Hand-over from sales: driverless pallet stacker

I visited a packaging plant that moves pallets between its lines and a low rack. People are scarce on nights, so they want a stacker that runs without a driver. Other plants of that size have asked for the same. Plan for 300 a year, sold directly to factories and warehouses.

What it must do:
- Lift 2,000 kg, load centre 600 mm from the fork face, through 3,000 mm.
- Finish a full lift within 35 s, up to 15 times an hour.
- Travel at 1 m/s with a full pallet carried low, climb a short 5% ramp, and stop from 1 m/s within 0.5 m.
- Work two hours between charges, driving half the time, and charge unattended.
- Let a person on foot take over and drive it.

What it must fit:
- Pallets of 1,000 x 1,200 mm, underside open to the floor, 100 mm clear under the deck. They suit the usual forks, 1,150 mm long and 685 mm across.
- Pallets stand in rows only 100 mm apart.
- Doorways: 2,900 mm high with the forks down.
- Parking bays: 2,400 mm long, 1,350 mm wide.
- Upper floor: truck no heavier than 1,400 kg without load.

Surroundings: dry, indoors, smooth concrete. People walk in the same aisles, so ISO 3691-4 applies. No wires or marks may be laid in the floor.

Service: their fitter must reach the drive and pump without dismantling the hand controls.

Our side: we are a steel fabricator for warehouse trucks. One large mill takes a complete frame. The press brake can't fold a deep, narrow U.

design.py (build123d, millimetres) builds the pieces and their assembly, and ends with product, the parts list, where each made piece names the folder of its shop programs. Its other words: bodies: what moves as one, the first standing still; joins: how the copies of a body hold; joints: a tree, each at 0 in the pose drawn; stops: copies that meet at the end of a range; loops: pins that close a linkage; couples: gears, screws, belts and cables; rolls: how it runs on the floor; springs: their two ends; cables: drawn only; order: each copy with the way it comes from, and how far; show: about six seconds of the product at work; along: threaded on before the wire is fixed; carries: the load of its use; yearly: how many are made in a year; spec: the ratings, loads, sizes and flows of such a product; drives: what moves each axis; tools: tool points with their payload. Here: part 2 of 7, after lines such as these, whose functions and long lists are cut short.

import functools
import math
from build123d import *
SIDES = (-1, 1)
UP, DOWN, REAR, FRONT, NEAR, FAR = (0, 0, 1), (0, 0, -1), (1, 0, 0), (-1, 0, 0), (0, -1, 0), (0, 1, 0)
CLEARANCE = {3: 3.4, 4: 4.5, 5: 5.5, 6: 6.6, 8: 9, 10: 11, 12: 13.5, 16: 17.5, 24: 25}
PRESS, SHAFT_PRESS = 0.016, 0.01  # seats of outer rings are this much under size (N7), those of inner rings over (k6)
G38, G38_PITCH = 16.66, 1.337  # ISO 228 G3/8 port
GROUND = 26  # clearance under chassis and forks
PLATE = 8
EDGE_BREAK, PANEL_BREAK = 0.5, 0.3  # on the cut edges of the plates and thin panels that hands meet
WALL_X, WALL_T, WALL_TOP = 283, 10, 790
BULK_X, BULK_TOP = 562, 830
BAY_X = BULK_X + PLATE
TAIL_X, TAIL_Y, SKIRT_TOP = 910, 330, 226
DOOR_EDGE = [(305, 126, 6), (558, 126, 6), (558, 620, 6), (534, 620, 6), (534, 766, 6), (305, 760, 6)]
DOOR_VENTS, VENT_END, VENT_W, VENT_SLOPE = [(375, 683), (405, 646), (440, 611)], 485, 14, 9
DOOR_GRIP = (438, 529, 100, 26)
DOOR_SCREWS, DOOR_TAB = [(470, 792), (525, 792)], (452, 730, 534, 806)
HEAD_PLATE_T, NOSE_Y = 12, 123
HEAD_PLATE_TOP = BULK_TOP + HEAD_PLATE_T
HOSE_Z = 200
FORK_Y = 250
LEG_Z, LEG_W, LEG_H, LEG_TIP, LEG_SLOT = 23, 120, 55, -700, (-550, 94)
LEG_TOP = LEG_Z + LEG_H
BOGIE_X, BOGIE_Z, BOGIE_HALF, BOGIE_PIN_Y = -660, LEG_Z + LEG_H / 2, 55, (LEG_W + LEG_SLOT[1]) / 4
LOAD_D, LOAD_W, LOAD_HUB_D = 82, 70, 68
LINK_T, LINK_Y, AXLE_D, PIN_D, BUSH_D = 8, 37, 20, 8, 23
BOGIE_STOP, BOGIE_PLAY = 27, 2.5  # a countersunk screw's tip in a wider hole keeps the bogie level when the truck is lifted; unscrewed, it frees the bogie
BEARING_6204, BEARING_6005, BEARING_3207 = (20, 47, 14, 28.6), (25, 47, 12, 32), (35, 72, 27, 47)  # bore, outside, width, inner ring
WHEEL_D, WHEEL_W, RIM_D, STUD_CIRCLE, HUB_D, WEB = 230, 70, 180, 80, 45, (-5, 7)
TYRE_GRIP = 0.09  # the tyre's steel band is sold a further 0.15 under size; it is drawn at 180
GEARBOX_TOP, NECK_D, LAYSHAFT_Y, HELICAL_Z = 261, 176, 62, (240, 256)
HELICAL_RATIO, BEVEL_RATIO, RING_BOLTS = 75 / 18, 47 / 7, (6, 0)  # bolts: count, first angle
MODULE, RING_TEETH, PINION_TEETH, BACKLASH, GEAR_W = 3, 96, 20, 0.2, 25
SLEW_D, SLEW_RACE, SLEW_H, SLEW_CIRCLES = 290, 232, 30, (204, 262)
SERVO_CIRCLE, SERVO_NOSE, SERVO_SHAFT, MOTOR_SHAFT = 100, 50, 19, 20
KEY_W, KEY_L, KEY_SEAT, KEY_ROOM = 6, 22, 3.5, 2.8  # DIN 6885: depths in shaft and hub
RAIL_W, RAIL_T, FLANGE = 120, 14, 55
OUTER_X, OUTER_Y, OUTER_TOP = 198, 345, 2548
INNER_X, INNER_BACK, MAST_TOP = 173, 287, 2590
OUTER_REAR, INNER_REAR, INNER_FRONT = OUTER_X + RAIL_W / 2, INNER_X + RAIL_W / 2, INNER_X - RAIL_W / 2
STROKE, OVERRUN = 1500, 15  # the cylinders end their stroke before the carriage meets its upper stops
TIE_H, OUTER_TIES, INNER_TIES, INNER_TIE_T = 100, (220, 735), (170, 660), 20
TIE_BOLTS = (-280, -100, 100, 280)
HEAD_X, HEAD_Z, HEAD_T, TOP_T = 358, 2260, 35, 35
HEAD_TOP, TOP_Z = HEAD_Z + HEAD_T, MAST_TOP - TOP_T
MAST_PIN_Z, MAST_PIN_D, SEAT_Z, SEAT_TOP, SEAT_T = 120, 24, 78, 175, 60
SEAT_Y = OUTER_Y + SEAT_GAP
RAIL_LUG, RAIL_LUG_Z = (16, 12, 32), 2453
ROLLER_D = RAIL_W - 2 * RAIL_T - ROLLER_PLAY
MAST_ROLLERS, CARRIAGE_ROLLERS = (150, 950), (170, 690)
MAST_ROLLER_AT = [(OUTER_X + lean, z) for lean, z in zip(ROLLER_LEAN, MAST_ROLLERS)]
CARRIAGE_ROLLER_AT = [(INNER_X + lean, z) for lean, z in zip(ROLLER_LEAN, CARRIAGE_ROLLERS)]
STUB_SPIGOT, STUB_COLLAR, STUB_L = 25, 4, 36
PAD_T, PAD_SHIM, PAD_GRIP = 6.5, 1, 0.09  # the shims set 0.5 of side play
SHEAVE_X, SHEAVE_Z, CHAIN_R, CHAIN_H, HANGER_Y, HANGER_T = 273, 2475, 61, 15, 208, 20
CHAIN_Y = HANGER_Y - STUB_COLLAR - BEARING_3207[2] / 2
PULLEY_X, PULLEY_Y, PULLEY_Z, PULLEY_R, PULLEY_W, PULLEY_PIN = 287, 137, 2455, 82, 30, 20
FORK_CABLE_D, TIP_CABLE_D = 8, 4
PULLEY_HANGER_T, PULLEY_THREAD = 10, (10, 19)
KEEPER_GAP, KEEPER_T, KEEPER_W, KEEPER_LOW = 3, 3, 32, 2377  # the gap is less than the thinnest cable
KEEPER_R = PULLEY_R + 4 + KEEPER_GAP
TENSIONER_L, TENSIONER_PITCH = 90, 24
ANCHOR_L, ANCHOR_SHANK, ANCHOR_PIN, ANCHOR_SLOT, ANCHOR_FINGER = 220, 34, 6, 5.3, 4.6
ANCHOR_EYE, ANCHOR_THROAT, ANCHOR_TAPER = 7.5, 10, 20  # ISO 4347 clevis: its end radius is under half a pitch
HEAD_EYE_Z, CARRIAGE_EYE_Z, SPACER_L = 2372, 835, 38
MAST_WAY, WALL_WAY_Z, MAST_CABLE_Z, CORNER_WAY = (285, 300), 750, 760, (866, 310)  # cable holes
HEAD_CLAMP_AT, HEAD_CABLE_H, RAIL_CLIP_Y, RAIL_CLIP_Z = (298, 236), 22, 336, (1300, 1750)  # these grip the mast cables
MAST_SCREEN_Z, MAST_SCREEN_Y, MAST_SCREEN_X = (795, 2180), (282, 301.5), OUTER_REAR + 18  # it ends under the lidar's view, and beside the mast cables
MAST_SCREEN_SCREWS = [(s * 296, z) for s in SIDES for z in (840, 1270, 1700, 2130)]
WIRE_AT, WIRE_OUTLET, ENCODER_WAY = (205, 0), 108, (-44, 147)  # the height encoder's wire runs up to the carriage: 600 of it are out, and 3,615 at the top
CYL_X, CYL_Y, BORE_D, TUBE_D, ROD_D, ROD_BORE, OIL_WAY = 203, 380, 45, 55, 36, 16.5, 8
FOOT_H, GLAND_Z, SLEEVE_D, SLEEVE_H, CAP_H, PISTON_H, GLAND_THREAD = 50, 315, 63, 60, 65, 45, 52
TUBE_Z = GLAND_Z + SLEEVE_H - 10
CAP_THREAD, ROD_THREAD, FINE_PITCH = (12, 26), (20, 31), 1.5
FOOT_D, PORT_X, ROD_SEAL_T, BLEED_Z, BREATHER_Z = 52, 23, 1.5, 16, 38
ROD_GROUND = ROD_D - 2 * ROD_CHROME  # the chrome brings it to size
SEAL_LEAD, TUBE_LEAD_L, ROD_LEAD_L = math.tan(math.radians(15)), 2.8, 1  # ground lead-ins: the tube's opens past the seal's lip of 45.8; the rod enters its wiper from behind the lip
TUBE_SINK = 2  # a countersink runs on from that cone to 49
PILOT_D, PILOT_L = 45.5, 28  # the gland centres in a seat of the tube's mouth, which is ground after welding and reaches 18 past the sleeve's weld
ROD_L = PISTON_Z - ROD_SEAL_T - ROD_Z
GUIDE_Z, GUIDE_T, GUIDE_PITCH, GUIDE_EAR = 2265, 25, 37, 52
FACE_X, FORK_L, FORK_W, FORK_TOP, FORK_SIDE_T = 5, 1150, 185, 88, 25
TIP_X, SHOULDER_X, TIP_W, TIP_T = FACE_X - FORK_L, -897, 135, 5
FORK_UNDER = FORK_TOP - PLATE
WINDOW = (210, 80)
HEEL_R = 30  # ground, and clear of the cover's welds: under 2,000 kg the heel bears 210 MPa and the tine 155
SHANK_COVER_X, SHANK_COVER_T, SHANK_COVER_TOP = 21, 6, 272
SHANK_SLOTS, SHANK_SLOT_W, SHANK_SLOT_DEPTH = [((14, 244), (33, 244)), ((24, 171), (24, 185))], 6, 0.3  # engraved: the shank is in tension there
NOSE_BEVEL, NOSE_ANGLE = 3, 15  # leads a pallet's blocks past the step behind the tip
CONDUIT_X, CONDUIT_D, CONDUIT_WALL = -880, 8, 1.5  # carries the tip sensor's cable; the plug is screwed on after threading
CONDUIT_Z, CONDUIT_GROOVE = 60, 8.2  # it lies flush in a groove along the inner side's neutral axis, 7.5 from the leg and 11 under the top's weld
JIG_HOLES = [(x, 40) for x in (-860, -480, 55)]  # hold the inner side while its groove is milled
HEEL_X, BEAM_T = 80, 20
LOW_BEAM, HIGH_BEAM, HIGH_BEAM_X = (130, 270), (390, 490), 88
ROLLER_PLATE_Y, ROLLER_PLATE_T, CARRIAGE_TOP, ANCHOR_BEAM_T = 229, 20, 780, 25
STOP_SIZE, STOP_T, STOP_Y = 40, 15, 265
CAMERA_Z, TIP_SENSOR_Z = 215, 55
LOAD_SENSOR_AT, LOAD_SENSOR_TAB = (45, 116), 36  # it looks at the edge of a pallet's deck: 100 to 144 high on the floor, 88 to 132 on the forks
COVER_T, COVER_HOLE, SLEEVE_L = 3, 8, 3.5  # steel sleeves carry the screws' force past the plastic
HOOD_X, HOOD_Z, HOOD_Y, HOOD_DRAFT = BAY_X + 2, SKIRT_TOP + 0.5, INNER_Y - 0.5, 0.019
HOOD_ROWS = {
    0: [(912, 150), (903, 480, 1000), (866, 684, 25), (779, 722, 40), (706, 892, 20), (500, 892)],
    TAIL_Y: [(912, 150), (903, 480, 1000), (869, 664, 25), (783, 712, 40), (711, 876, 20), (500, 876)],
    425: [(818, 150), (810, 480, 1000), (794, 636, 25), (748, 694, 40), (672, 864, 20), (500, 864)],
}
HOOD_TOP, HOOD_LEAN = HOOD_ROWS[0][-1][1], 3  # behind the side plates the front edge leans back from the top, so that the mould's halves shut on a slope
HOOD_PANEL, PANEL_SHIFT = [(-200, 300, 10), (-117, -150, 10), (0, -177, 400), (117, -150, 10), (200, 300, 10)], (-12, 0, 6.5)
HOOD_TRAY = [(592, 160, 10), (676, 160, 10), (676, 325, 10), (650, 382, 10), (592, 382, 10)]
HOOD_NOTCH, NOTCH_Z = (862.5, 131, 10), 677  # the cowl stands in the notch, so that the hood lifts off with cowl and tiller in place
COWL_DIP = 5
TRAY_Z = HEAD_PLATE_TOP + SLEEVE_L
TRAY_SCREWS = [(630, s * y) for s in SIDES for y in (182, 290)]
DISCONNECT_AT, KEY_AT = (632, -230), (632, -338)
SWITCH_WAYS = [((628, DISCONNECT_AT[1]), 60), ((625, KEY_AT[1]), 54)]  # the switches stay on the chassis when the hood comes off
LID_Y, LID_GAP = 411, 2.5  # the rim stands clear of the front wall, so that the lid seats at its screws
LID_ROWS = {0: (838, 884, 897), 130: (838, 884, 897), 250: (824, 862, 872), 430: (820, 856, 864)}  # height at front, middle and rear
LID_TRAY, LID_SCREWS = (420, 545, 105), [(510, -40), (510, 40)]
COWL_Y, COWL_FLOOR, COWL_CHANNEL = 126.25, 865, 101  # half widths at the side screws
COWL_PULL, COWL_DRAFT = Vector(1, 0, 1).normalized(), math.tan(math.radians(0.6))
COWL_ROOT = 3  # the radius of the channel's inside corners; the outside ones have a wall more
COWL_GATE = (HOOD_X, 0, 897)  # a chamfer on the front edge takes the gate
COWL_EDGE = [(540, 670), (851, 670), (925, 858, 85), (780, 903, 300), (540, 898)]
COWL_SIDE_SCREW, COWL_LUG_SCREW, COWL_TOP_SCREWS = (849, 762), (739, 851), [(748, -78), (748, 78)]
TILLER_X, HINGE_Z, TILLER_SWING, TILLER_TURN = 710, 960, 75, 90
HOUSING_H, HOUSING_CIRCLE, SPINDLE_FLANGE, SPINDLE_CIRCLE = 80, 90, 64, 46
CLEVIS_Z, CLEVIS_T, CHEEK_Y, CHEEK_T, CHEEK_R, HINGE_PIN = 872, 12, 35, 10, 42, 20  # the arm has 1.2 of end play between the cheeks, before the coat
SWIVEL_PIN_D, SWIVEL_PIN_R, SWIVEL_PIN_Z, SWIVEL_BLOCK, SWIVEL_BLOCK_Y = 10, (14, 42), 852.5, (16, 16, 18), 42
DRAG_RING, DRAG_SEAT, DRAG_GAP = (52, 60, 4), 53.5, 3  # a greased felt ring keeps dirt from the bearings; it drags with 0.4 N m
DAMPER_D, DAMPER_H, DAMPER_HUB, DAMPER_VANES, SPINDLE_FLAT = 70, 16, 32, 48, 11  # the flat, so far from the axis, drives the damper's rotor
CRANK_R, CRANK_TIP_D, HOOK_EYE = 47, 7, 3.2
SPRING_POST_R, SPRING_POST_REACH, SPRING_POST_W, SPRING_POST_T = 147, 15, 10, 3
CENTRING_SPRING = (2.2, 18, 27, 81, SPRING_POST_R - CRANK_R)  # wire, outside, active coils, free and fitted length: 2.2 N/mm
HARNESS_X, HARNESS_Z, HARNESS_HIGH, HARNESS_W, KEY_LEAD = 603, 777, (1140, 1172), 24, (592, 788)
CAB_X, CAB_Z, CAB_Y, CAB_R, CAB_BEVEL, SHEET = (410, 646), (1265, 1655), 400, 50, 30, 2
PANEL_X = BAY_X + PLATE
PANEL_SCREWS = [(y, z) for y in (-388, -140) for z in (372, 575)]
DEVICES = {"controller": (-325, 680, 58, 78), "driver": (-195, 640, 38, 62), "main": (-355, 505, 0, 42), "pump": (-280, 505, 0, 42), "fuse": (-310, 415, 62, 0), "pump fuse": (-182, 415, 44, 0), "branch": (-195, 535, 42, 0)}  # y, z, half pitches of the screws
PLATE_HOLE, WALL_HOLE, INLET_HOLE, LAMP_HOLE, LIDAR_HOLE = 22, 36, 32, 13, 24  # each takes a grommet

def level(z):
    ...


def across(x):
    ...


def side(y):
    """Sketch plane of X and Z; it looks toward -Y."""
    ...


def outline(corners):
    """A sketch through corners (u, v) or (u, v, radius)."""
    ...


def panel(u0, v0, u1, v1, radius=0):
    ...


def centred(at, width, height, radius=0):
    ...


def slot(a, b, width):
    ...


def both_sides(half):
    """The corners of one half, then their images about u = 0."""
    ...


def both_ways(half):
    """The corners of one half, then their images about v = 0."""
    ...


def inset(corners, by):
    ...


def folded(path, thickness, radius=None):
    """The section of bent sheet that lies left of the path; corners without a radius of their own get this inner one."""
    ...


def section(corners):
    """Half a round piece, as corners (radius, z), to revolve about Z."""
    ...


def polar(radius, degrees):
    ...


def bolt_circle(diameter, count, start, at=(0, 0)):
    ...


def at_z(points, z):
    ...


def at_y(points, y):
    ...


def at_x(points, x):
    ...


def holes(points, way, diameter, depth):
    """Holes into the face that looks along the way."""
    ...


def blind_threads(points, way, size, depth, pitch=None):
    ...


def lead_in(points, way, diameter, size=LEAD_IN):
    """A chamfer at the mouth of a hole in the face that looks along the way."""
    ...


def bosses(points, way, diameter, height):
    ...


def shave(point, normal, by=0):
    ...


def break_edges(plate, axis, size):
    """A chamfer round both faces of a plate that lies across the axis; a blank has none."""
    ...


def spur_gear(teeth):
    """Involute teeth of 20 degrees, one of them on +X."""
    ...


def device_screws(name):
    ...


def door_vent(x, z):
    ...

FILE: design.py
def make_spring_post():
    """About its eye, which takes the centring spring's hook; its leg is welded to the end of the head plate"""
    with BuildPart() as part:
        under = -SPRING_POST_T / 2
        path = [(-4.5, under), (SPRING_POST_REACH, under), (SPRING_POST_REACH, BULK_TOP + 2 - SWIVEL_PIN_Z)]
        extrude(side(0) * folded(path, SPRING_POST_T, SPRING_POST_T), SPRING_POST_W / 2, both=True)
        holes([(0, 0, under)], DOWN, HOOK_EYE, SPRING_POST_T)
    return part.part


def make_cowl_lug():
    with BuildPart() as part:
        Box(*SWIVEL_BLOCK, align=(Align.CENTER, Align.CENTER, Align.MIN))
        holes([(0, SWIVEL_BLOCK[1] / 2, COWL_LUG_SCREW[1] - HEAD_PLATE_TOP)], FAR, 6, SWIVEL_BLOCK[1])
    return part.part


def make_tiller_gusset():
    with BuildPart() as part:
        extrude(side(0) * outline([(BAY_X, 745), (865, 745, 10), (865, 782, 10), (762, BULK_TOP), (BAY_X, BULK_TOP)]), PLATE / 2, both=True)
        holes(at_y([COWL_SIDE_SCREW], -PLATE), NEAR, 6, 2 * PLATE)
        holes(at_y([KEY_LEAD], -PLATE), NEAR, LAMP_HOLE, 2 * PLATE)  # passes the key switch lead
    return part.part


def make_battery_door(edge=EDGE_BREAK):
    with BuildPart() as part:
        extrude(side(0) * outline(DOOR_EDGE), PLATE / 2, both=True)
        for vent in DOOR_VENTS:
            extrude(door_vent(*vent), PLATE, both=True, mode=Mode.SUBTRACT)
        with BuildSketch(side(0)):
            with Locations(DOOR_GRIP[:2]):
                SlotOverall(*DOOR_GRIP[2:])
        extrude(amount=PLATE, both=True, mode=Mode.SUBTRACT)
        if edge:
            chamfer(part.edges(Select.NEW), edge)
    return part.part


def make_door_tab():
    """It lies behind the side plate; with its screws out, the door swings up and draws off"""
    with BuildPart() as part:
        extrude(side(0) * panel(*DOOR_TAB, 5), PLATE / 2, both=True)
        holes(at_y(DOOR_SCREWS, -PLATE), NEAR, 8, 2 * PLATE)
    return part.part


STRAP_SCREW, STRAP_RIVETS = (156, 118), (76, 55)


def make_cylinder_seat(s):
    with BuildPart() as part:
        extrude(side(0) * outline([(140, 100), (165, SEAT_Z), (WALL_X, SEAT_Z), (WALL_X, SEAT_TOP), (140, SEAT_TOP)]), SEAT_T / 2, both=True)
        face, way = s * SEAT_T / 2, (0, s, 0)
        holes([(OUTER_X, face, MAST_PIN_Z)], way, MAST_PIN_D, SEAT_T)
        holes([(OUTER_X, 0, SEAT_Z)], DOWN, 8, MAST_PIN_Z - SEAT_Z)
        holes([(CYL_X, s * (CYL_Y - SEAT_Y - SEAT_T / 2), SEAT_TOP)], UP, 24.2, 27)
        holes([(CYL_X, face, SEAT_TOP - 13)], way, 8, 16)
        if s < 0:
            blind_threads(at_y([STRAP_SCREW], face), way, 6, 14)
    return part.part


def make_near_seat():
    return make_cylinder_seat(-1)


def make_far_seat():
    return make_cylinder_seat(1)


def make_controller_plate():
    with BuildPart() as part:
        extrude(across(BAY_X) * outline([(-402, 358, 8), (-126, 358, 8), (-126, 714, 8), (-246, 714, 8), (-246, 770, 8), (-402, 770, 8)]), PLATE)
        holes(at_x(PANEL_SCREWS, PANEL_X), REAR, CLEARANCE[8], PLATE)
        holes(at_x([p for name in DEVICES for p in device_screws(name)], PANEL_X), REAR, 5, PLATE)
    return part.part


# ---- Load rollers, drawn along Z about their middle


def make_bogie_link():
    with BuildPart() as part:
        rise = BOGIE_Z - LOAD_D / 2
        extrude(side(0) * outline(both_sides([(BOGIE_HALF + 20, -rise - 20, 16), (BOGIE_HALF + 20, -rise + 20, 16), (15, 21, 16)])), LINK_T / 2, both=True)
        holes([(0, -LINK_T, 0)], NEAR, BUSH_D, 2 * LINK_T)
        holes([(s * BOGIE_HALF, -LINK_T, -rise) for s in SIDES], NEAR, AXLE_D + 0.05, 2 * LINK_T)
        holes([(BOGIE_STOP, -LINK_T, 0)], NEAR, PIN_D + 2 * BOGIE_PLAY, 2 * LINK_T)
        holes([(s * BOGIE_HALF, 0, -rise - 20) for s in SIDES], DOWN, 4, 50)
    return part.part


def make_bogie_pin():
    with BuildPart() as part:
        Cylinder((AXLE_D - 0.05) / 2, LEG_W)
        chamfer(part.edges().filter_by(GeomType.CIRCLE), 1)
        holes([(0, AXLE_D / 2, -BOGIE_PIN_Y)], FAR, 5, AXLE_D)
    return part.part


def make_load_axle():
    with BuildPart() as part:
        r, end, shoulder = (AXLE_D + SHAFT_PRESS) / 2, LINK_Y + LINK_T, LOAD_W / 2 - BEARING_6204[2]
        revolve(section(both_ways([(0, end), (r - 0.5, end), (r, end - 0.5), (r, shoulder), (r + 2.5, shoulder)])), Axis.Z)
        holes([(0, r, s * (LINK_Y + LINK_T / 2)) for s in SIDES], FAR, 4, 2 * r)
    return part.part


def make_load_hub():
    with BuildPart() as part:
        r, seat, end = LOAD_HUB_D / 2, (BEARING_6204[1] - PRESS) / 2, LOAD_W / 2
        shoulder = end - BEARING_6204[2]
        revolve(section(both_ways([(20, shoulder), (seat, shoulder), (seat, end - 0.5), (seat + 0.5, end), (r, end)])), Axis.Z)
    return part.part


def make_load_tyre():
    with BuildPart() as part:
        r, end = LOAD_D / 2, LOAD_W / 2
        revolve(section(both_ways([(LOAD_HUB_D / 2, end), (r, end, 3)])), Axis.Z)
    return part.part


# ---- Drive and steering


def make_wheel_rim():
    """Along Z, which points to the gearbox."""
    with BuildPart() as part:
        r, end, hub = (RIM_D + TYRE_GRIP) / 2, WHEEL_W / 2, HUB_D / 2 + 0.05
        corners = [(hub, WEB[0]), (r - 10, WEB[0]), (r - 10, -end), (r - 1, -end), (r, 1 - end), (r, end - 1), (r - 1, end), (r - 10, end), (r - 10, WEB[1]), (hub + 1, WEB[1]), (hub, WEB[1] - 1)]
        revolve(section(corners), Axis.Z)
        holes(at_z(bolt_circle(STUD_CIRCLE, 5, 0), WEB[1]), UP, 12.5, WEB[1] - WEB[0])
    return part.part


def make_ring_gear():
    with BuildPart() as part:
        extrude(spur_gear(RING_TEETH), GEAR_W)
        holes([(0, 0, GEAR_W)], UP, NECK_D + 0.1, GEAR_W)
        lead_in([(0, 0, 0)], DOWN, NECK_D + 0.1)
        holes(at_z(bolt_circle(SLEW_CIRCLES[0], *RING_BOLTS), GEAR_W), UP, CLEARANCE[10], GEAR_W)
    return part.part


KEYWAY_TO = SERVO_SHAFT / 2 + KEY_ROOM


def make_pinion():
    with BuildPart() as part:
        extrude(spur_gear(PINION_TEETH), GEAR_W)
        holes([(0, 0, GEAR_W)], UP, SERVO_SHAFT + 0.02, GEAR_W)
        lead_in([(0, 0, GEAR_W)], UP, SERVO_SHAFT + 0.02)
        extrude(panel(0, -KEY_W / 2, KEYWAY_TO, KEY_W / 2), GEAR_W, mode=Mode.SUBTRACT)
    return part.part


# ---- Mast


def channel():
    """Back on Y = 0, flanges toward +Y."""
    return outline(both_sides([(RAIL_W / 2, 0), (RAIL_W / 2, FLANGE), (RAIL_W / 2 - RAIL_T, FLANGE), (RAIL_W / 2 - RAIL_T, RAIL_T)]))


TOP_SWITCH_AT = (OUTER_Y - 35, MAST_ROLLERS[1] + STROKE)


def make_outer_rail(s):
    """The near rail's flanges look to +Y, the far one's to -Y; both stand on their foot."""
    with BuildPart() as part:
        extrude(Rot(Z=90 + 90 * s) * channel(), OUTER_TOP - LEG_TOP)
        way = (0, s, 0)
        holes([(0, 0, MAST_PIN_Z - LEG_TOP)], way, CLEARANCE[MAST_PIN_D], RAIL_T)
        blind_threads([(RAIL_W / 2, s * (RAIL_CLIP_Y - OUTER_Y), z - LEG_TOP) for z in RAIL_CLIP_Z], REAR, 5, 10)
        blind_threads([(RAIL_W / 2, y - s * OUTER_Y, z - LEG_TOP) for y, z in MAST_SCREEN_SCREWS if s * y > 0], REAR, 5, 7)  # shallow, as the rollers run behind them
        holes([(CYL_X - OUTER_X + a * GUIDE_PITCH, 0, GUIDE_Z + GUIDE_T / 2 - LEG_TOP) for a in SIDES], way, 6, RAIL_T)
        if s > 0:
            holes([(RAIL_W / 2, TOP_SWITCH_AT[0] - OUTER_Y, TOP_SWITCH_AT[1] - LEG_TOP)], REAR, 12, RAIL_T)
    return part.part


def make_near_outer_rail():
    return make_outer_rail(-1)


def make_far_outer_rail():
    return make_outer_rail(1)


STOP_HEIGHTS = (HIGH_BEAM[0] - STOP_SIZE / 2, HIGH_BEAM[1] + STROKE + OVERRUN + STOP_SIZE / 2)
STOP_SCREWS = [(-7, -9), (-7, 9)]


def make_inner_rail(s):
    with BuildPart() as part:
        extrude(Rot(Z=90 + 90 * s) * channel(), MAST_TOP - LEG_TOP)
        holes([(x - INNER_X, 0, z - LEG_TOP) for x, z in MAST_ROLLER_AT], (0, s, 0), STUB_SPIGOT, RAIL_T)
        holes([(-RAIL_W / 2, s * (STOP_Y + v - INNER_BACK), z + w - LEG_TOP) for z in STOP_HEIGHTS for v, w in STOP_SCREWS], FRONT, 8, RAIL_T)
    return part.part


def make_near_inner_rail():
    return make_inner_rail(-1)


def make_far_inner_rail():
    return make_inner_rail(1)


def make_rail_lug():
    with BuildPart() as part:
        Box(*RAIL_LUG, align=(Align.MIN, Align.CENTER, Align.MIN))
    return part.part


def make_mast_tie():
    with BuildPart() as part:
        extrude(across(OUTER_REAR) * centred((0, 0), 2 * OUTER_Y, TIE_H), WALL_X - OUTER_REAR)
        holes([(WALL_X, y, 0) for y in TIE_BOLTS], REAR, 16, WALL_X - OUTER_REAR)
        holes([(WALL_X, 0, 0)], REAR, 12, WALL_X - OUTER_REAR)  # the lower tie carries the mast switch
    return part.part


JUNCTION_X = HEAD_X - 12


def make_head_tie():
    with BuildPart() as part:
        extrude(level(HEAD_Z) * outline(both_ways([(OUTER_REAR, OUTER_Y), (HEAD_X, OUTER_Y, 16)])), HEAD_T)
        holes([(SHEAVE_X + CHAIN_R, s * CHAIN_Y, HEAD_TOP) for s in SIDES], UP, CLEARANCE[16], HEAD_T)
        holes([(MAST_WAY[0], s * MAST_WAY[1], HEAD_TOP) for s in SIDES], UP, PLATE_HOLE, HEAD_T)  # cables
        blind_threads([(HEAD_CLAMP_AT[0], s * HEAD_CLAMP_AT[1], HEAD_TOP) for s in SIDES], UP, 5, 12)
        blind_threads([(JUNCTION_X, s * PULLEY_Y + v, HEAD_TOP) for s in SIDES for v in (-14, 14)], UP, 6, 14)
    return part.part


def make_far_gusset():
    with BuildPart() as part:
        extrude(level(HEAD_TOP) * folded([(HEAD_X, 242), (HEAD_X, OUTER_Y), (OUTER_REAR, OUTER_Y)], 6, 8), OUTER_TOP - HEAD_TOP)
        extrude(across(HEAD_X) * outline([(242, HEAD_TOP + 45), (292, OUTER_TOP), (242, OUTER_TOP)]), -6, mode=Mode.SUBTRACT)
    return part.part


def make_near_gusset():
    with BuildPart() as part:
        add(mirror(make_far_gusset(), Plane.XZ, mode=Mode.PRIVATE))
    return part.part


def make_mast_screen():
    """It stands clear of the rising ties; its slots let the driver see the forks"""
    with BuildPart() as part:
        (low, top), (step, edge), x = MAST_SCREEN_Z, MAST_SCREEN_Y, MAST_SCREEN_X
        extrude(level(low) * folded(both_ways([(OUTER_REAR, edge), (OUTER_REAR, step), (x, step)]), SHEET, SHEET), top - low)
        with BuildSketch(across(x)):
            with Locations(*[(12 * k, z) for k in range(-21, 22) for z in (983, 1157)]):
                SlotOverall(160, 6, rotation=90)
        extrude(amount=2 * SHEET, both=True, mode=Mode.SUBTRACT)
        holes(at_x(MAST_SCREEN_SCREWS, OUTER_REAR + SHEET), REAR, CLEARANCE[5], SHEET)
    return part.part


def make_inner_tie():
    with BuildPart() as part:
        extrude(across(INNER_REAR) * centred((0, 0), 2 * INNER_BACK - 20, 120), INNER_TIE_T)
    return part.part


def make_top_tie(edge=EDGE_BREAK):
    with BuildPart() as part:
        extrude(level(TOP_Z) * outline(both_ways([(INNER_REAR, INNER_BACK), (175, INNER_BACK), (175, 408, 10), (HEAD_X, 408, 45)])), TOP_T)
        break_edges(part, Axis.Z, edge)
        holes([(CYL_X, s * CYL_Y, MAST_TOP) for s in SIDES], UP, CLEARANCE[12], TOP_T)
    return part.part


def make_sheave_hanger():
    with BuildPart() as part:
        extrude(side(0) * outline([(-38, -40, 30), (38, -40, 30), (70, TOP_Z - SHEAVE_Z), (-38, TOP_Z - SHEAVE_Z)]), HANGER_T / 2, both=True)
        holes([(0, -HANGER_T, 0)], NEAR, STUB_SPIGOT, 2 * HANGER_T)
    return part.part


def make_pulley_hanger():
    with BuildPart() as part:
        extrude(side(0) * outline([(-22, -24, 20), (14, -24, 20), (68, TOP_Z - PULLEY_Z), (-22, TOP_Z - PULLEY_Z)]), PULLEY_HANGER_T / 2, both=True)
        holes([(0, -PULLEY_HANGER_T, 0)], NEAR, CLEARANCE[10], 2 * PULLEY_HANGER_T)
    return part.part


def make_cable_keeper():
    """About the pulley's axis; it keeps slack cables in the track. One edge is welded to the hanger."""
    with BuildPart() as part:
        path = [(-20, KEEPER_R), (KEEPER_R, KEEPER_R, KEEPER_R), (KEEPER_R, KEEPER_LOW - PULLEY_Z)]
        extrude(side(0) * folded(path, KEEPER_T), KEEPER_W / 2, both=True)
    return part.part


STUB_GROOVE, CLIP_GROOVE, CLIP_ROOT, PAD_SEAT = STUB_COLLAR + BEARING_3207[2], 1.6, 33, (12, 12)


def make_stub():
    """Z = 0 is the face that it is welded to. The groove takes a DIN 471 circlip of 35."""
    with BuildPart() as part:
        spigot, r = STUB_SPIGOT / 2 - 0.05, (BEARING_3207[0] + SHAFT_PRESS) / 2
        corners = [(0, 1 - RAIL_T), (spigot - 1, 1 - RAIL_T), (spigot, 2 - RAIL_T), (spigot, 0), (22, 0), (22, STUB_COLLAR), (r, STUB_COLLAR), (r, STUB_GROOVE)]
        corners += [(CLIP_ROOT / 2, STUB_GROOVE), (CLIP_ROOT / 2, STUB_GROOVE + CLIP_GROOVE), (r, STUB_GROOVE + CLIP_GROOVE), (r, STUB_L - 0.8), (r - 0.8, STUB_L), (0, STUB_L)]
        revolve(section(corners), Axis.Z)
        holes([(0, 0, STUB_L)], UP, *PAD_SEAT)
        holes([(0, 0, STUB_L)], UP, PAD_SEAT[0] - 0.3, PAD_SEAT[1] + 2)
    return part.part


def make_thrust_pad():
    """Pressed into the stub's reamed bore; the rail's web keeps it there."""
    with BuildPart() as part:
        r = (PAD_SEAT[0] + PAD_GRIP) / 2
        revolve(section([(0, -11), (r - 0.5, -11), (r, -10), (r, 0), (14, 0), (14, PAD_T - 1), (13, PAD_T), (0, PAD_T)]), Axis.Z)
    return part.part


def bearing_bore(top):
    """The seat of a 3207 bearing on a stub, with its shoulder toward the plate."""
    seat = (BEARING_3207[1] - PRESS) / 2
    return [(seat + 0.5, top), (seat, top - 0.5), (seat, STUB_COLLAR), (seat - 4, STUB_COLLAR), (seat - 4, 1)]


def make_mast_roller():
    with BuildPart() as part:
        r, top = ROLLER_D / 2, 32
        revolve(section(bearing_bore(top) + [(r - 1.5, 1), (r, 2.5), (r, top - 1.5), (r - 1.5, top)]), Axis.Z)
    return part.part


def make_sheave():
    """The chain's track is induction-hardened."""
    with BuildPart() as part:
        track, rim, top = CHAIN_R - CHAIN_H / 2, CHAIN_R + 5, 34
        flanges = [(rim - 1, 1), (rim, 2), (rim, 5), (track, 5), (track, top - 4), (rim, top - 4), (rim, top - 1), (rim - 1, top)]
        revolve(section(bearing_bore(top) + flanges), Axis.Z)
    return part.part


def make_cable_pulley():
    with BuildPart() as part:
        bore, track, rim, end = PULLEY_PIN / 2 + 0.1, PULLEY_R - FORK_CABLE_D / 2, PULLEY_R + 4, PULLEY_W / 2
        revolve(section(both_ways([(bore, end - 1), (bore + 1, end), (rim - 1, end), (rim, end - 1), (rim, end - 4), (track, end - 4)])), Axis.Z)
    return part.part


def make_pulley_pin():
    """A headed shoulder pin; Z = 0 bears on the hanger."""
    with BuildPart() as part:
        r, top = PULLEY_PIN / 2, PULLEY_W + 0.5
        revolve(section([(0, 0), (r - 0.5, 0), (r, 0.5), (r, top), (15, top), (15, top + 5), (14, top + 6), (0, top + 6)]), Axis.Z)
        blind_threads([(0, 0, 0)], DOWN, *PULLEY_THREAD)
    return part.part


ANCHOR_RELIEF, ANCHOR_HEAD_D = 5, 26
ANCHOR_PROFILE = [(0, -ANCHOR_L), (6.7, -ANCHOR_L), (8, 1.3 - ANCHOR_L), (8, -ANCHOR_SHANK), (6.4, -ANCHOR_SHANK), (6.4, ANCHOR_RELIEF - ANCHOR_SHANK), (10, ANCHOR_RELIEF - ANCHOR_SHANK)]
ANCHOR_PROFILE += [(ANCHOR_HEAD_D / 2, -26), (ANCHOR_HEAD_D / 2, ANCHOR_EYE), (0, ANCHOR_EYE)]


def anchor_flank(x):
    """The point at this x on the flank that runs into the round end."""
    x0, z0 = polar(ANCHOR_EYE, ANCHOR_TAPER)
    return x, z0 - (abs(x) - x0) / math.tan(math.radians(ANCHOR_TAPER))


def make_chain_anchor():
    """Z = 0 is the chain's pin; the two slots take the inner links of an LH1044 leaf chain, so that the pin shears in four places."""
    with BuildPart() as part:
        revolve(section(ANCHOR_PROFILE), Axis.Z)
        with BuildSketch(side(0)):
            Polygon(*both_sides([(ANCHOR_HEAD_D, -ANCHOR_L), anchor_flank(ANCHOR_HEAD_D), polar(ANCHOR_EYE, ANCHOR_TAPER)]), align=None)
            Circle(ANCHOR_EYE)
        extrude(amount=ANCHOR_HEAD_D, both=True, mode=Mode.INTERSECT)
        for s in SIDES:
            extrude(level(-ANCHOR_THROAT) * centred((0, s * (ANCHOR_FINGER + ANCHOR_SLOT) / 2), 40, ANCHOR_SLOT), 30, mode=Mode.SUBTRACT)
        holes([(0, -ANCHOR_HEAD_D / 2, 0)], NEAR, ANCHOR_PIN + 0.05, ANCHOR_HEAD_D)
    return part.part


def make_anchor_spacer():
    with BuildPart() as part:
        revolve(section([(8.5, 0), (12, 0), (12, SPACER_L), (8.5, SPACER_L)]), Axis.Z)
    return part.part


PIN_GROOVE = (20, 10)  # diameter, width

def make_mast_pin():
    """Z = 0 bears on the cylinder seat; a set screw bears in the groove. Its nose stands free in the rail's web, and keeps the mast if the bolts slip."""
    with BuildPart() as part:
        tip, r, root = -SEAT_T - RAIL_T, (MAST_PIN_D - 0.05) / 2, PIN_GROOVE[0] / 2
        low, high = (-SEAT_T / 2 + s * PIN_GROOVE[1] / 2 for s in SIDES)
        revolve(section([(0, tip), (r - 1, tip), (r, tip + 1), (r, low), (root, low), (root, high), (r, high), (r, 0), (25, 0), (25, 7), (24, 8), (0, 8)]), Axis.Z)
    return part.part


def make_stop_block():
    with BuildPart() as part:
        extrude(centred((0, 0), STOP_SIZE, STOP_SIZE, 2), STOP_T / 2, both=True)
        holes(at_z(STOP_SCREWS, STOP_T / 2), UP, CLEARANCE[8], STOP_T)
    return part.part


# ---- Lift cylinders


def make_cylinder_tube():
    with BuildPart() as part:
        r, seat, top = BORE_D / 2, PILOT_D / 2, TOP_Z - CAP_H - TUBE_Z
        knee = (r + TUBE_SINK - seat - TUBE_LEAD_L * SEAL_LEAD) / (1 - SEAL_LEAD)
        mouth = [(r, PILOT_L + 2), (seat, PILOT_L + 1), (seat, TUBE_LEAD_L), (r + TUBE_SINK - knee, knee), (r + TUBE_SINK, 0)]
        revolve(section([*mouth, (TUBE_D / 2, 0), (TUBE_D / 2, top), (r, top)]), Axis.Z)
    return part.part


BLEED_WAY, BLEED_THREAD = 5, (8, 12)


def make_cylinder_cap():
    with BuildPart() as part:
        r, spigot = TUBE_D / 2, BORE_D / 2 - 0.15
        revolve(section([(0, -10), (spigot - 1, -10), (spigot, -9), (spigot, 0), (r - 2.5, 0), (r, 2.5), (r, CAP_H - 1), (r - 1, CAP_H), (0, CAP_H)]), Axis.Z)
        blind_threads([(0, 0, CAP_H)], UP, *CAP_THREAD)
        holes([(0, 0, -10)], DOWN, BLEED_WAY, BLEED_Z + 14)  # lets the air out at the top
        blind_threads([(-r, 0, BLEED_Z)], FRONT, *BLEED_THREAD)
        holes([(-r, 0, BLEED_Z)], FRONT, 3, r)
    return part.part


def make_gland_sleeve():
    """It is welded on a mandrel that centres its thread on the tube's bore; the tube's seat is ground through it afterwards."""
    with BuildPart() as part:
        r, socket, seat = GLAND_THREAD / 2, TUBE_D / 2 + 0.15, TUBE_Z - GLAND_Z
        revolve(section([(r + 0.5, 0), (SLEEVE_D / 2 - 1, 0), (SLEEVE_D / 2, 1), (SLEEVE_D / 2, SLEEVE_H), (socket, SLEEVE_H), (socket, seat), (r + 0.5, seat), (r + 0.5, 26), (r, 26), (r, 0.5)]), Axis.Z)
        holes([(-SLEEVE_D / 2, 0, BREATHER_Z)], FRONT, 5, 8)  # vents the room under the piston
    return part.part


def make_gland():
    """Z = 0 bears on the sleeve; its nose centres in the tube and ends the stroke. The cross hole lets the air under the piston out to the breather."""
    with BuildPart() as part:
        bore, r, nose, top = ROD_D / 2 + 0.06, GLAND_THREAD / 2, PILOT_D / 2 - 0.025, TUBE_Z - GLAND_Z + PILOT_L
        relief = bore + 1.5
        corners = [(22, -14), (29, -14), (30, -13), (30, 0), (r - 1.2, 0), (r - 1.2, 3), (r, 3), (r, 24), (r - 1, 25), (nose, 25), (nose, top - 0.5), (nose - 0.5, top)]
        revolve(section(corners + [(relief, top), (relief, BREATHER_Z - 3), (bore, BREATHER_Z - 6), (bore, -8), (22, -8)]), Axis.Z)
        holes([(-nose, 0, BREATHER_Z)], FRONT, 3, nose - bore)
        for s in SIDES:
            holes([(0, s * 30, -6)], (0, s, 0), 5, 4)
    return part.part


def make_piston_rod():
    """Each end is ground square, and closes on a bonded seal; gland and wiper go on over the lower one."""
    with BuildPart() as part:
        r = ROD_GROUND / 2
        revolve(section([(ROD_BORE / 2, 0), (r - ROD_LEAD_L * SEAL_LEAD, 0), (r, ROD_LEAD_L), (r, ROD_L), (ROD_BORE / 2, ROD_L)]), Axis.Z)
        blind_threads([(0, 0, 0)], DOWN, *ROD_THREAD)
        blind_threads([(0, 0, ROD_L)], UP, *ROD_THREAD)
    return part.part


SPIGOT_L, SPIGOT_RELIEF = 28, (16.4, 5)  # the relief's diameter and width


def rod_spigot(z, way):
    """An M20 spigot with its relief, from the shoulder at z to the oil way."""
    root, relief, crest = SPIGOT_RELIEF[0] / 2, SPIGOT_RELIEF[1], ROD_THREAD[0] / 2
    return [(r, z + way * h) for r, h in ((root, 0), (root, relief), (crest, relief), (crest, SPIGOT_L - 2), (root, SPIGOT_L), (OIL_WAY / 2, SPIGOT_L))]


SEAL_Z, SEAL_ROOT, BAND_Z, BAND_ROOT = (10, 18), 17.5, (27, 37), 21  # the guide ring runs in the oil, above the seal


def make_piston():
    with BuildPart() as part:
        r = BORE_D / 2 - 0.2
        grooves = [c for (z0, z1), root in ((BAND_Z, BAND_ROOT), (SEAL_Z, SEAL_ROOT)) for c in ((r, z1), (root, z1), (root, z0), (r, z0))]
        revolve(section([(OIL_WAY / 2, PISTON_H), (r - 1, PISTON_H), (r, PISTON_H - 2), *grooves, (r, 0), *rod_spigot(0, -1)]), Axis.Z)
    return part.part


PORT_FLAT = 26


def make_rod_foot():
    """The union seals on a flat round its port."""
    with BuildPart() as part:
        port, r, top = HOSE_Z - SEAT_TOP, FOOT_D / 2, FOOT_H + SPIGOT_L
        corners = [(0, -24), (11, -24), (12, -23), (12, 0), (r, 0), (r, FOOT_H - 4), (r - 4, FOOT_H), *rod_spigot(FOOT_H, 1)[:-1], (0, top)]
        revolve(section(corners), Axis.Z)
        extrude(across(PORT_X) * centred((0, port), FOOT_D, PORT_FLAT), r, mode=Mode.SUBTRACT)
        holes([(0, 0, top)], UP, OIL_WAY, top - port + 6)
        blind_threads([(PORT_X, 0, port)], REAR, G38, 14, G38_PITCH)
        holes([(PORT_X, 0, port)], REAR, OIL_WAY - 2, PORT_X)
    return part.part


def make_cylinder_guide():
    """Y = 0 lies on the rail's back."""
    with BuildPart() as part:
        reach = CYL_Y - OUTER_Y
        extrude(outline(both_sides([(46, 0), (46, GUIDE_EAR, 3), (30, GUIDE_EAR), (17, reach + 35, 12)])), GUIDE_T / 2, both=True)
        holes([(0, reach, GUIDE_T / 2)], UP, TUBE_D + 1, GUIDE_T)
        holes([(s * GUIDE_PITCH, GUIDE_EAR, 0) for s in SIDES], FAR, COVER_HOLE, GUIDE_EAR)
    return part.part


# ---- Carriage and forks


def fork_side_edge(shank, heel=HEEL_R):
    """Tine and shank are one plate, with no weld across the heel."""
    return outline([(FACE_X, 286, 60), (FACE_X, FORK_TOP, heel), (SHOULDER_X, FORK_TOP), (SHOULDER_X, GROUND), (HEEL_X, GROUND), *shank])


OUTER_SHANK = [(HEEL_X, 280, 40), (133, 430, 40), (133, 556, 4), (111, 556, 4)]
BEAM_NOTCH = [(HEEL_X, LOW_BEAM[0]), (HEEL_X - BEAM_T, LOW_BEAM[0]), (HEEL_X - BEAM_T, LOW_BEAM[1] + 0.5), (HEEL_X, LOW_BEAM[1] + 0.5)]
INNER_SHANK = [*BEAM_NOTCH, (HIGH_BEAM_X, HIGH_BEAM[0] - 10), (HIGH_BEAM_X, 480), (81, 480)]


def bevel_the_nose():
    for s in SIDES:
        shave((SHOULDER_X, s * (FORK_SIDE_T / 2 - NOSE_BEVEL), 0), (*polar(1, s * (90 + NOSE_ANGLE)), 0))


def make_outer_fork_side(s=-1):
    with BuildPart() as part:
        extrude(side(0) * fork_side_edge(OUTER_SHANK), FORK_SIDE_T / 2, both=True)
        break_edges(part, Axis.Y, EDGE_BREAK)
        bevel_the_nose()
        for ends in SHANK_SLOTS:
            extrude(side(s * FORK_SIDE_T / 2) * slot(*ends, SHANK_SLOT_W), SHANK_SLOT_DEPTH, both=True, mode=Mode.SUBTRACT)
    return part.part


def make_far_outer_fork_side():
    return make_outer_fork_side(1)


def make_inner_fork_side(s=-1):
    with BuildPart() as part:
        extrude(side(0) * fork_side_edge(INNER_SHANK), FORK_SIDE_T / 2, both=True)
        break_edges(part, Axis.Y, EDGE_BREAK)
        bevel_the_nose()
        extrude(across(SHOULDER_X) * centred((s * FORK_SIDE_T / 2, CONDUIT_Z), 2 * CONDUIT_D, CONDUIT_GROOVE), HEEL_X - SHOULDER_X, mode=Mode.SUBTRACT)
        holes(at_y(JIG_HOLES, -FORK_SIDE_T / 2), NEAR, CLEARANCE[6], FORK_SIDE_T)
    return part.part


def make_far_inner_fork_side():
    return make_inner_fork_side(1)


def make_fork_top():
    """It lies between the sides as far as the heel, and is welded to them from below."""
    with BuildPart() as part:
        half = FORK_W / 2 - FORK_SIDE_T
        extrude(level(FORK_UNDER) * panel(SHOULDER_X, -half, HEEL_X, half), PLATE)
        extrude(level(FORK_UNDER) * centred((BOGIE_X, 0), *WINDOW, 8), PLATE, mode=Mode.SUBTRACT)
    return part.part


def make_fork_conduit():
    """It is stitch-welded into its groove, and the welds are dressed flush."""
    with BuildPart() as part:
        bosses([(CONDUIT_X, 0, 0)], REAR, CONDUIT_D, HEEL_X - CONDUIT_X)
        holes([(HEEL_X, 0, 0)], REAR, CONDUIT_D - 2 * CONDUIT_WALL, HEEL_X - CONDUIT_X)
    return part.part


TIP_ROOT_W = FORK_W - 5
TIP_TAPER = math.degrees(math.atan((TIP_ROOT_W - TIP_W) / 2 / (SHOULDER_X - TIP_X)))


def make_fork_tip():
    """The top tapers; a skirt is folded down along each slanted edge."""
    with BuildPart() as part:
        radius, way = 6, Vector(*polar(1, TIP_TAPER))
        edge = Plane((TIP_X, TIP_W / 2, 0), x_dir=Vector(UP).cross(way), z_dir=way)
        start = edge.from_local_coords((-radius - TIP_T, 0))
        length = (SHOULDER_X - start.X) / way.X
        extrude(level(FORK_TOP - TIP_T) * outline(both_ways([(p.X, p.Y) for p in (start, start + way * length)])), TIP_T)
        with BuildPart(mode=Mode.PRIVATE) as fold:
            extrude(edge * folded([(0, GROUND), (0, FORK_TOP), (-20, FORK_TOP)], TIP_T, radius), length)
            shave(start, -edge.x_dir)
        add([fold.part, mirror(fold.part, Plane.XZ, mode=Mode.PRIVATE)])
    return part.part


def make_tip_plate():
    """Closes the fork tip and carries its sensor"""
    with BuildPart() as part:
        extrude(across(0) * outline(both_sides([(TIP_W / 2 - TIP_T, GROUND + 2), (TIP_W / 2 - TIP_T, FORK_TOP - TIP_T, 7)])), PLATE)
        holes([(0, 0, TIP_SENSOR_Z)], FRONT, 18, PLATE)
    return part.part


def make_shank_cover():
    """It stands back from the face and is welded from behind, so that its welds end where the sides are little stressed."""
    with BuildPart() as part:
        extrude(across(SHANK_COVER_X) * panel(FORK_SIDE_T - FORK_W / 2, FORK_TOP, FORK_W / 2 - FORK_SIDE_T, SHANK_COVER_TOP), SHANK_COVER_T)
    return part.part


BEAM_Y = FORK_Y + FORK_W / 2 - FORK_SIDE_T
CAMERA_SCREWS = [(s * 55, CAMERA_Z) for s in SIDES]


def make_low_beam():
    with BuildPart() as part:
        (low, high), (y, z), half = LOW_BEAM, LOAD_SENSOR_AT, LOAD_SENSOR_TAB / 2
        tab = [(y - half, low, 10), (y - half, z - half, 10), (y + half, z - half, 10), (y + half, low, 10)]
        extrude(across(HEEL_X - BEAM_T) * outline([(-BEAM_Y, low), *tab, (BEAM_Y, low), (BEAM_Y, high), (-BEAM_Y, high)]), BEAM_T)
        holes(at_x(CAMERA_SCREWS, HEEL_X), REAR, 5, BEAM_T)
        holes(at_x([LOAD_SENSOR_AT], HEEL_X), REAR, 18, BEAM_T)
        holes([(HEEL_X, 0, CAMERA_Z)], REAR, 24, BEAM_T)
    return part.part


def make_high_beam():
    with BuildPart() as part:
        extrude(across(HIGH_BEAM_X) * panel(-BEAM_Y, HIGH_BEAM[0], BEAM_Y, HIGH_BEAM[1]), BEAM_T)
    return part.part


def make_roller_plate():
    with BuildPart() as part:
        top, beam = CARRIAGE_TOP - ANCHOR_BEAM_T, HIGH_BEAM_X + BEAM_T
        extrude(side(0) * outline([(HEEL_X, LOW_BEAM[0]), (110, 100), (228, 100, 15), (228, top), (135, top), (beam, 600), (beam, 380), (HEEL_X, 290)]), ROLLER_PLATE_T / 2, both=True)
        holes(at_y(CARRIAGE_ROLLER_AT, -ROLLER_PLATE_T), NEAR, STUB_SPIGOT, 2 * ROLLER_PLATE_T)
    return part.part


TENSIONER_SCREWS = [(PULLEY_X - PULLEY_R, s * PULLEY_Y + v * TENSIONER_PITCH) for s in SIDES for v in SIDES]


def make_anchor_beam():
    with BuildPart() as part:
        extrude(level(CARRIAGE_TOP - ANCHOR_BEAM_T) * panel(135, -ROLLER_PLATE_Y, 231, ROLLER_PLATE_Y), ANCHOR_BEAM_T)
        holes([(SHEAVE_X - CHAIN_R, s * CHAIN_Y, CARRIAGE_TOP) for s in SIDES], UP, CLEARANCE[16], ANCHOR_BEAM_T)
        holes([(PULLEY_X - PULLEY_R, s * PULLEY_Y, CARRIAGE_TOP) for s in SIDES], UP, PLATE_HOLE, ANCHOR_BEAM_T)
        blind_threads(at_z(TENSIONER_SCREWS + [WIRE_AT], CARRIAGE_TOP - ANCHOR_BEAM_T), DOWN, 5, 12)
    return part.part


# ---- Covers


@functools.cache
def hood_form(wall):
    """The hood as a full body, this far inside its skin."""
    row = lambda y, s=1: side(s * max(y - wall * math.tan(math.pi / 8), 0)) * outline(inset([(500, 150), *HOOD_ROWS[y]], wall))
    with BuildPart() as middle:
        loft([row(TAIL_Y, -1), row(0), row(TAIL_Y)])
    with BuildPart() as rim:
        extrude(side(0) * outline(inset([(500, 150), *HOOD_ROWS[0][:2], (827, 900), (500, 900)], wall - 0.3)), TAIL_Y, both=True)
        floor = Plane((853, 0, 520), x_dir=FAR, z_dir=(1, 0, 0.11))
        loft([floor.offset(k) * outline(inset(HOOD_PANEL, -k - wall * math.sqrt(2))) for k in (0, 70)], ruled=True, mode=Mode.SUBTRACT)
        fillet(rim.edges(Select.NEW), 14 - wall)
    with BuildPart() as recess:
        extrude(side(0) * panel(830, 280, 950, 720), 280, both=True)
        add([rim.part, Pos(PANEL_SHIFT) * middle.part], mode=Mode.SUBTRACT)
    with BuildPart() as part:
        add(middle.part)
        for s in SIDES:
            loft([row(TAIL_Y, s), row(max(HOOD_ROWS), s)], ruled=True)
            shave((0, s * HOOD_Y, HOOD_Z), (0, s, HOOD_DRAFT), wall)
        seen = lambda edges: [e for e in edges if e.center().X > 510 and e.center().Z > 160]
        fillet(seen(e for e in part.edges() if all(abs(abs(v.Y) - TAIL_Y) < COVER_T for v in e.vertices()) and e.bounding_box().size.Y < 1), 20 - wall)
        cheeks = part.faces().sort_by(Axis.Y)
        fillet(seen(cheeks[0].edges() + cheeks[-1].edges()), 10 - wall)
        add(recess.part, mode=Mode.SUBTRACT)
        for s in SIDES:
            add(tray([(x, s * y, r) for x, y, r in HOOD_TRAY], wall), mode=Mode.SUBTRACT)
            fillet(part.edges(Select.NEW), 8 - wall)
    return part.part


def tray(rim, wall):
    with BuildPart() as part:
        extrude(level(HEAD_PLATE_TOP + COVER_T - wall) * outline(inset(rim, -wall)), 70, taper=-6)
        fillet(part.faces().sort_by(Axis.Z)[0].edges(), 4 + wall)
    return part.part


def hood_front(z):
    """The hood's front edge at this height."""
    return HOOD_X + (HOOD_TOP - z) * math.tan(math.radians(HOOD_LEAN)), z


def make_hood(hollow=True):
    with BuildPart() as part:
        add(hood_form(0))
        if hollow:
            add(hood_form(COVER_T), mode=Mode.SUBTRACT)
        extrude(side(0) * outline([hood_front(HOOD_Z), (1000, HOOD_Z), (1000, 950), hood_front(950)]), 500, both=True, mode=Mode.INTERSECT)
        x, y, radius = HOOD_NOTCH
        extrude(level(NOTCH_Z) * panel(500, -y, x, y, radius), 300, taper=-0.6, mode=Mode.SUBTRACT)
        holes(at_z(TRAY_SCREWS, TRAY_Z + 1), UP, COVER_HOLE, COVER_T + 2)
        for at, diameter in SWITCH_WAYS:
            holes(at_z([at], TRAY_Z + 1), UP, diameter, COVER_T + 2)
    return part.part


@functools.cache
def lid_form(wall):
    def row(y, s):
        front, middle, rear = LID_ROWS[y]
        return side(s * y) * outline(inset([(WALL_X, 760), (WALL_X + 3, front, 12), (450, middle, 500), (620, rear), (620, 760)], wall))

    with BuildPart() as part:
        places = [y for y in LID_ROWS if y]
        loft([row(y, -1) for y in reversed(places)] + [row(y, 1) for y in places], ruled=True)
        for s in SIDES:
            shave((0, s * LID_Y, WALL_TOP), (0, s, 0.05), wall)
        cheeks = part.faces().sort_by(Axis.Y)
        fillet([e for f in (cheeks[0], cheeks[-1]) for e in f.edges() if e.center().X < 610 and e.center().Z > 770], 8 - wall)
        x0, x1, y = LID_TRAY
        add(tray(both_ways([(x0, y, 12), (x1, y, 12)]), wall), mode=Mode.SUBTRACT)
        fillet(part.edges(Select.NEW), 6 - wall)
    return part.part


def make_lid():
    with BuildPart() as part:
        add(lid_form(0))
        add(lid_form(COVER_T), mode=Mode.SUBTRACT)
        extrude(level(WALL_TOP + LID_GAP) * panel(200, -500, BAY_X, 500), 200, mode=Mode.INTERSECT)
        holes(at_z(LID_SCREWS, TRAY_Z + 1), UP, COVER_HOLE, COVER_T + 2)
    return part.part


def cowl_flank(y, s, draft):
    """A point on a side wall of the cowl and its normal; the wall leans along the mould's pull."""
    return (COWL_SIDE_SCREW[0], s * y, COWL_SIDE_SCREW[1]), Vector(0, s, 0) + COWL_PULL * draft


@functools.cache
def cowl_form(wall):
    with BuildPart() as channel:
        channel_edge = [(585, 905), (645, COWL_FLOOR, 40), (950, COWL_FLOOR), (950, 930), (585, 930)]
        extrude(side(0) * outline(inset(channel_edge, -wall)), COWL_Y, both=True)
        for s in SIDES:
            shave(*cowl_flank(COWL_CHANNEL, s, -COWL_DRAFT), -wall)
        banks = channel.faces().sort_by(Axis.Y)
        fillet([e for f in (banks[0], banks[-1]) for e in f.edges() if e.center().Z < 890], COWL_ROOT + wall)
    with BuildPart() as part:
        extrude(side(0) * outline(inset(COWL_EDGE, wall)), COWL_Y + 10, both=True)
        for s in SIDES:
            shave(*cowl_flank(COWL_Y, s, COWL_DRAFT), wall)
        cheeks = part.faces().sort_by(Axis.Y)
        fillet([e for f in (cheeks[0], cheeks[-1]) for e in f.edges() if e.center().X > 560 and e.center().Z > 690], 9 - wall)
        add(channel.part, mode=Mode.SUBTRACT)
        fillet(part.edges(Select.NEW), COWL_ROOT + COVER_T - wall)
    return part.part


def cowl_seat():
    """What lies under and before the cowl: its rim follows the hood's line, a little way down the notch."""
    with BuildPart() as part:
        extrude(side(0) * outline(inset([(500, 150), *HOOD_ROWS[0]], COWL_DIP)), 2 * COWL_Y, both=True)
        extrude(side(0) * panel(HOOD_X, 850, 790, 900), COWL_CHANNEL + 9, both=True, mode=Mode.SUBTRACT)
        extrude(side(0) * panel(500, 800, HOOD_X, 1000), 2 * COWL_Y, both=True)
    return part.part


def make_cowl(drilled=True):
    with BuildPart() as part:
        add(cowl_form(0))
        add([cowl_form(COVER_T), cowl_seat()], mode=Mode.SUBTRACT)
        shave(COWL_GATE, COWL_PULL.cross(Vector(FAR)))
        holes([(TILLER_X, 0, COWL_FLOOR)], UP, SPINDLE_FLANGE + 4, COVER_T)
        if drilled:
            holes(at_z(COWL_TOP_SCREWS, COWL_FLOOR), UP, COVER_HOLE, COVER_T)
            holes(at_y([COWL_SIDE_SCREW, COWL_LUG_SCREW], -2 * COWL_Y), NEAR, COVER_HOLE, 4 * COWL_Y)
    return part.part


def make_switch_panel():
    """A bezel over the hood's switch holes."""
    with BuildPart() as part:
        extrude(level(TRAY_Z) * outline([(596, -167, 8), (670, -167, 8), (670, -322, 8), (645, -374, 8), (596, -374, 8)]), SHEET)
        holes(at_z([p for p in TRAY_SCREWS if p[1] < 0], TRAY_Z), DOWN, CLEARANCE[6], SHEET)
        holes(at_z([DISCONNECT_AT, KEY_AT], TRAY_Z), DOWN, 34, SHEET)
    return part.part


# ---- Tiller

SENSOR_SCREWS, SENSOR_H, SPINDLE_GROOVE = [(0, -29.5), (0, 29.5)], 24, 23.9
FLAT_TOP, SPINDLE_END = -HOUSING_H - 4, -HOUSING_H - DAMPER_H - SENSOR_H


def make_tiller_housing():
    """Z = 0 is its top, flush with the head plate."""
    with BuildPart() as part:
        seat, width, low = (BEARING_6005[1] - PRESS) / 2, BEARING_6005[2], -HOUSING_H
        bore = [(seat + 0.5, low), (seat, low + 0.5), (seat, low + width), (21, low + width), (21, -width), (seat, -width), (seat, -0.5), (seat + 0.5, 0)]
        revolve(section(bore + [(30, 0), (31, -1), (31, -HEAD_PLATE_T), (55, -HEAD_PLATE_T), (55, -HEAD_PLATE_T - 10), (35, -HEAD_PLATE_T - 10), (35, low)]), Axis.Z)
        holes(at_z(bolt_circle(HOUSING_CIRCLE, 4, 45), -HEAD_PLATE_T), UP, CLEARANCE[8], 10)
        blind_threads(at_z(SENSOR_SCREWS, low), DOWN, 4, 12)
    return part.part


def make_tiller_spindle():
    """Z = 0 rests on the upper bearing. The groove takes a DIN 471 circlip of 25; the bore passes the tiller lead's M8 plug."""
    with BuildPart() as part:
        r, top, low = (BEARING_6005[0] + SHAFT_PRESS) / 2, CLEVIS_Z - HEAD_PLATE_TOP, -HOUSING_H
        corners = [(6, top), (SPINDLE_FLANGE / 2 - 1, top), (SPINDLE_FLANGE / 2, top - 1), (SPINDLE_FLANGE / 2, DRAG_GAP)]
        corners += [(DRAG_SEAT / 2, DRAG_GAP), (DRAG_SEAT / 2, 1), (15, 1), (15, 0), (r, 0), (r, low)]
        corners += [(SPINDLE_GROOVE / 2, low), (SPINDLE_GROOVE / 2, low - 1.3), (r, low - 1.3), (r, SPINDLE_END + 1), (r - 1, SPINDLE_END), (6, SPINDLE_END)]
        revolve(section(corners), Axis.Z)
        extrude(level(FLAT_TOP) * panel(SPINDLE_FLAT, -r, 2 * r, r), SPINDLE_END - FLAT_TOP, mode=Mode.SUBTRACT)
        blind_threads(at_z(bolt_circle(SPINDLE_CIRCLE, 4, 45), top), UP, 8, 16)
        holes([(SPINDLE_FLANGE / 2, 0, SWIVEL_PIN_Z - HEAD_PLATE_TOP)], REAR, SWIVEL_PIN_D, SPINDLE_FLANGE / 2 - SWIVEL_PIN_R[0])
    return part.part


def make_swivel_pin():
    """Z is the distance from the swivel's axis. Its shank meets the stops, and the centring spring hooks into its eye"""
    with BuildPart() as part:
        (root, shoulder), r, tip, end = SWIVEL_PIN_R, SWIVEL_PIN_D / 2 + 0.015, CRANK_TIP_D / 2, CRANK_R + 5
        revolve(section([(0, root), (r - 0.5, root), (r, root + 1), (r, shoulder), (tip, shoulder + 1.5), (tip, end - 1), (tip - 1, end), (0, end)]), Axis.Z)
        holes([(tip, 0, CRANK_R)], REAR, HOOK_EYE, CRANK_TIP_D)
    return part.part


def make_coil_spring(wire, outside, coils, free, fitted):
    return make_ring(outside - 2 * wire, outside, fitted)


def make_centring_spring():
    return make_coil_spring(*CENTRING_SPRING)
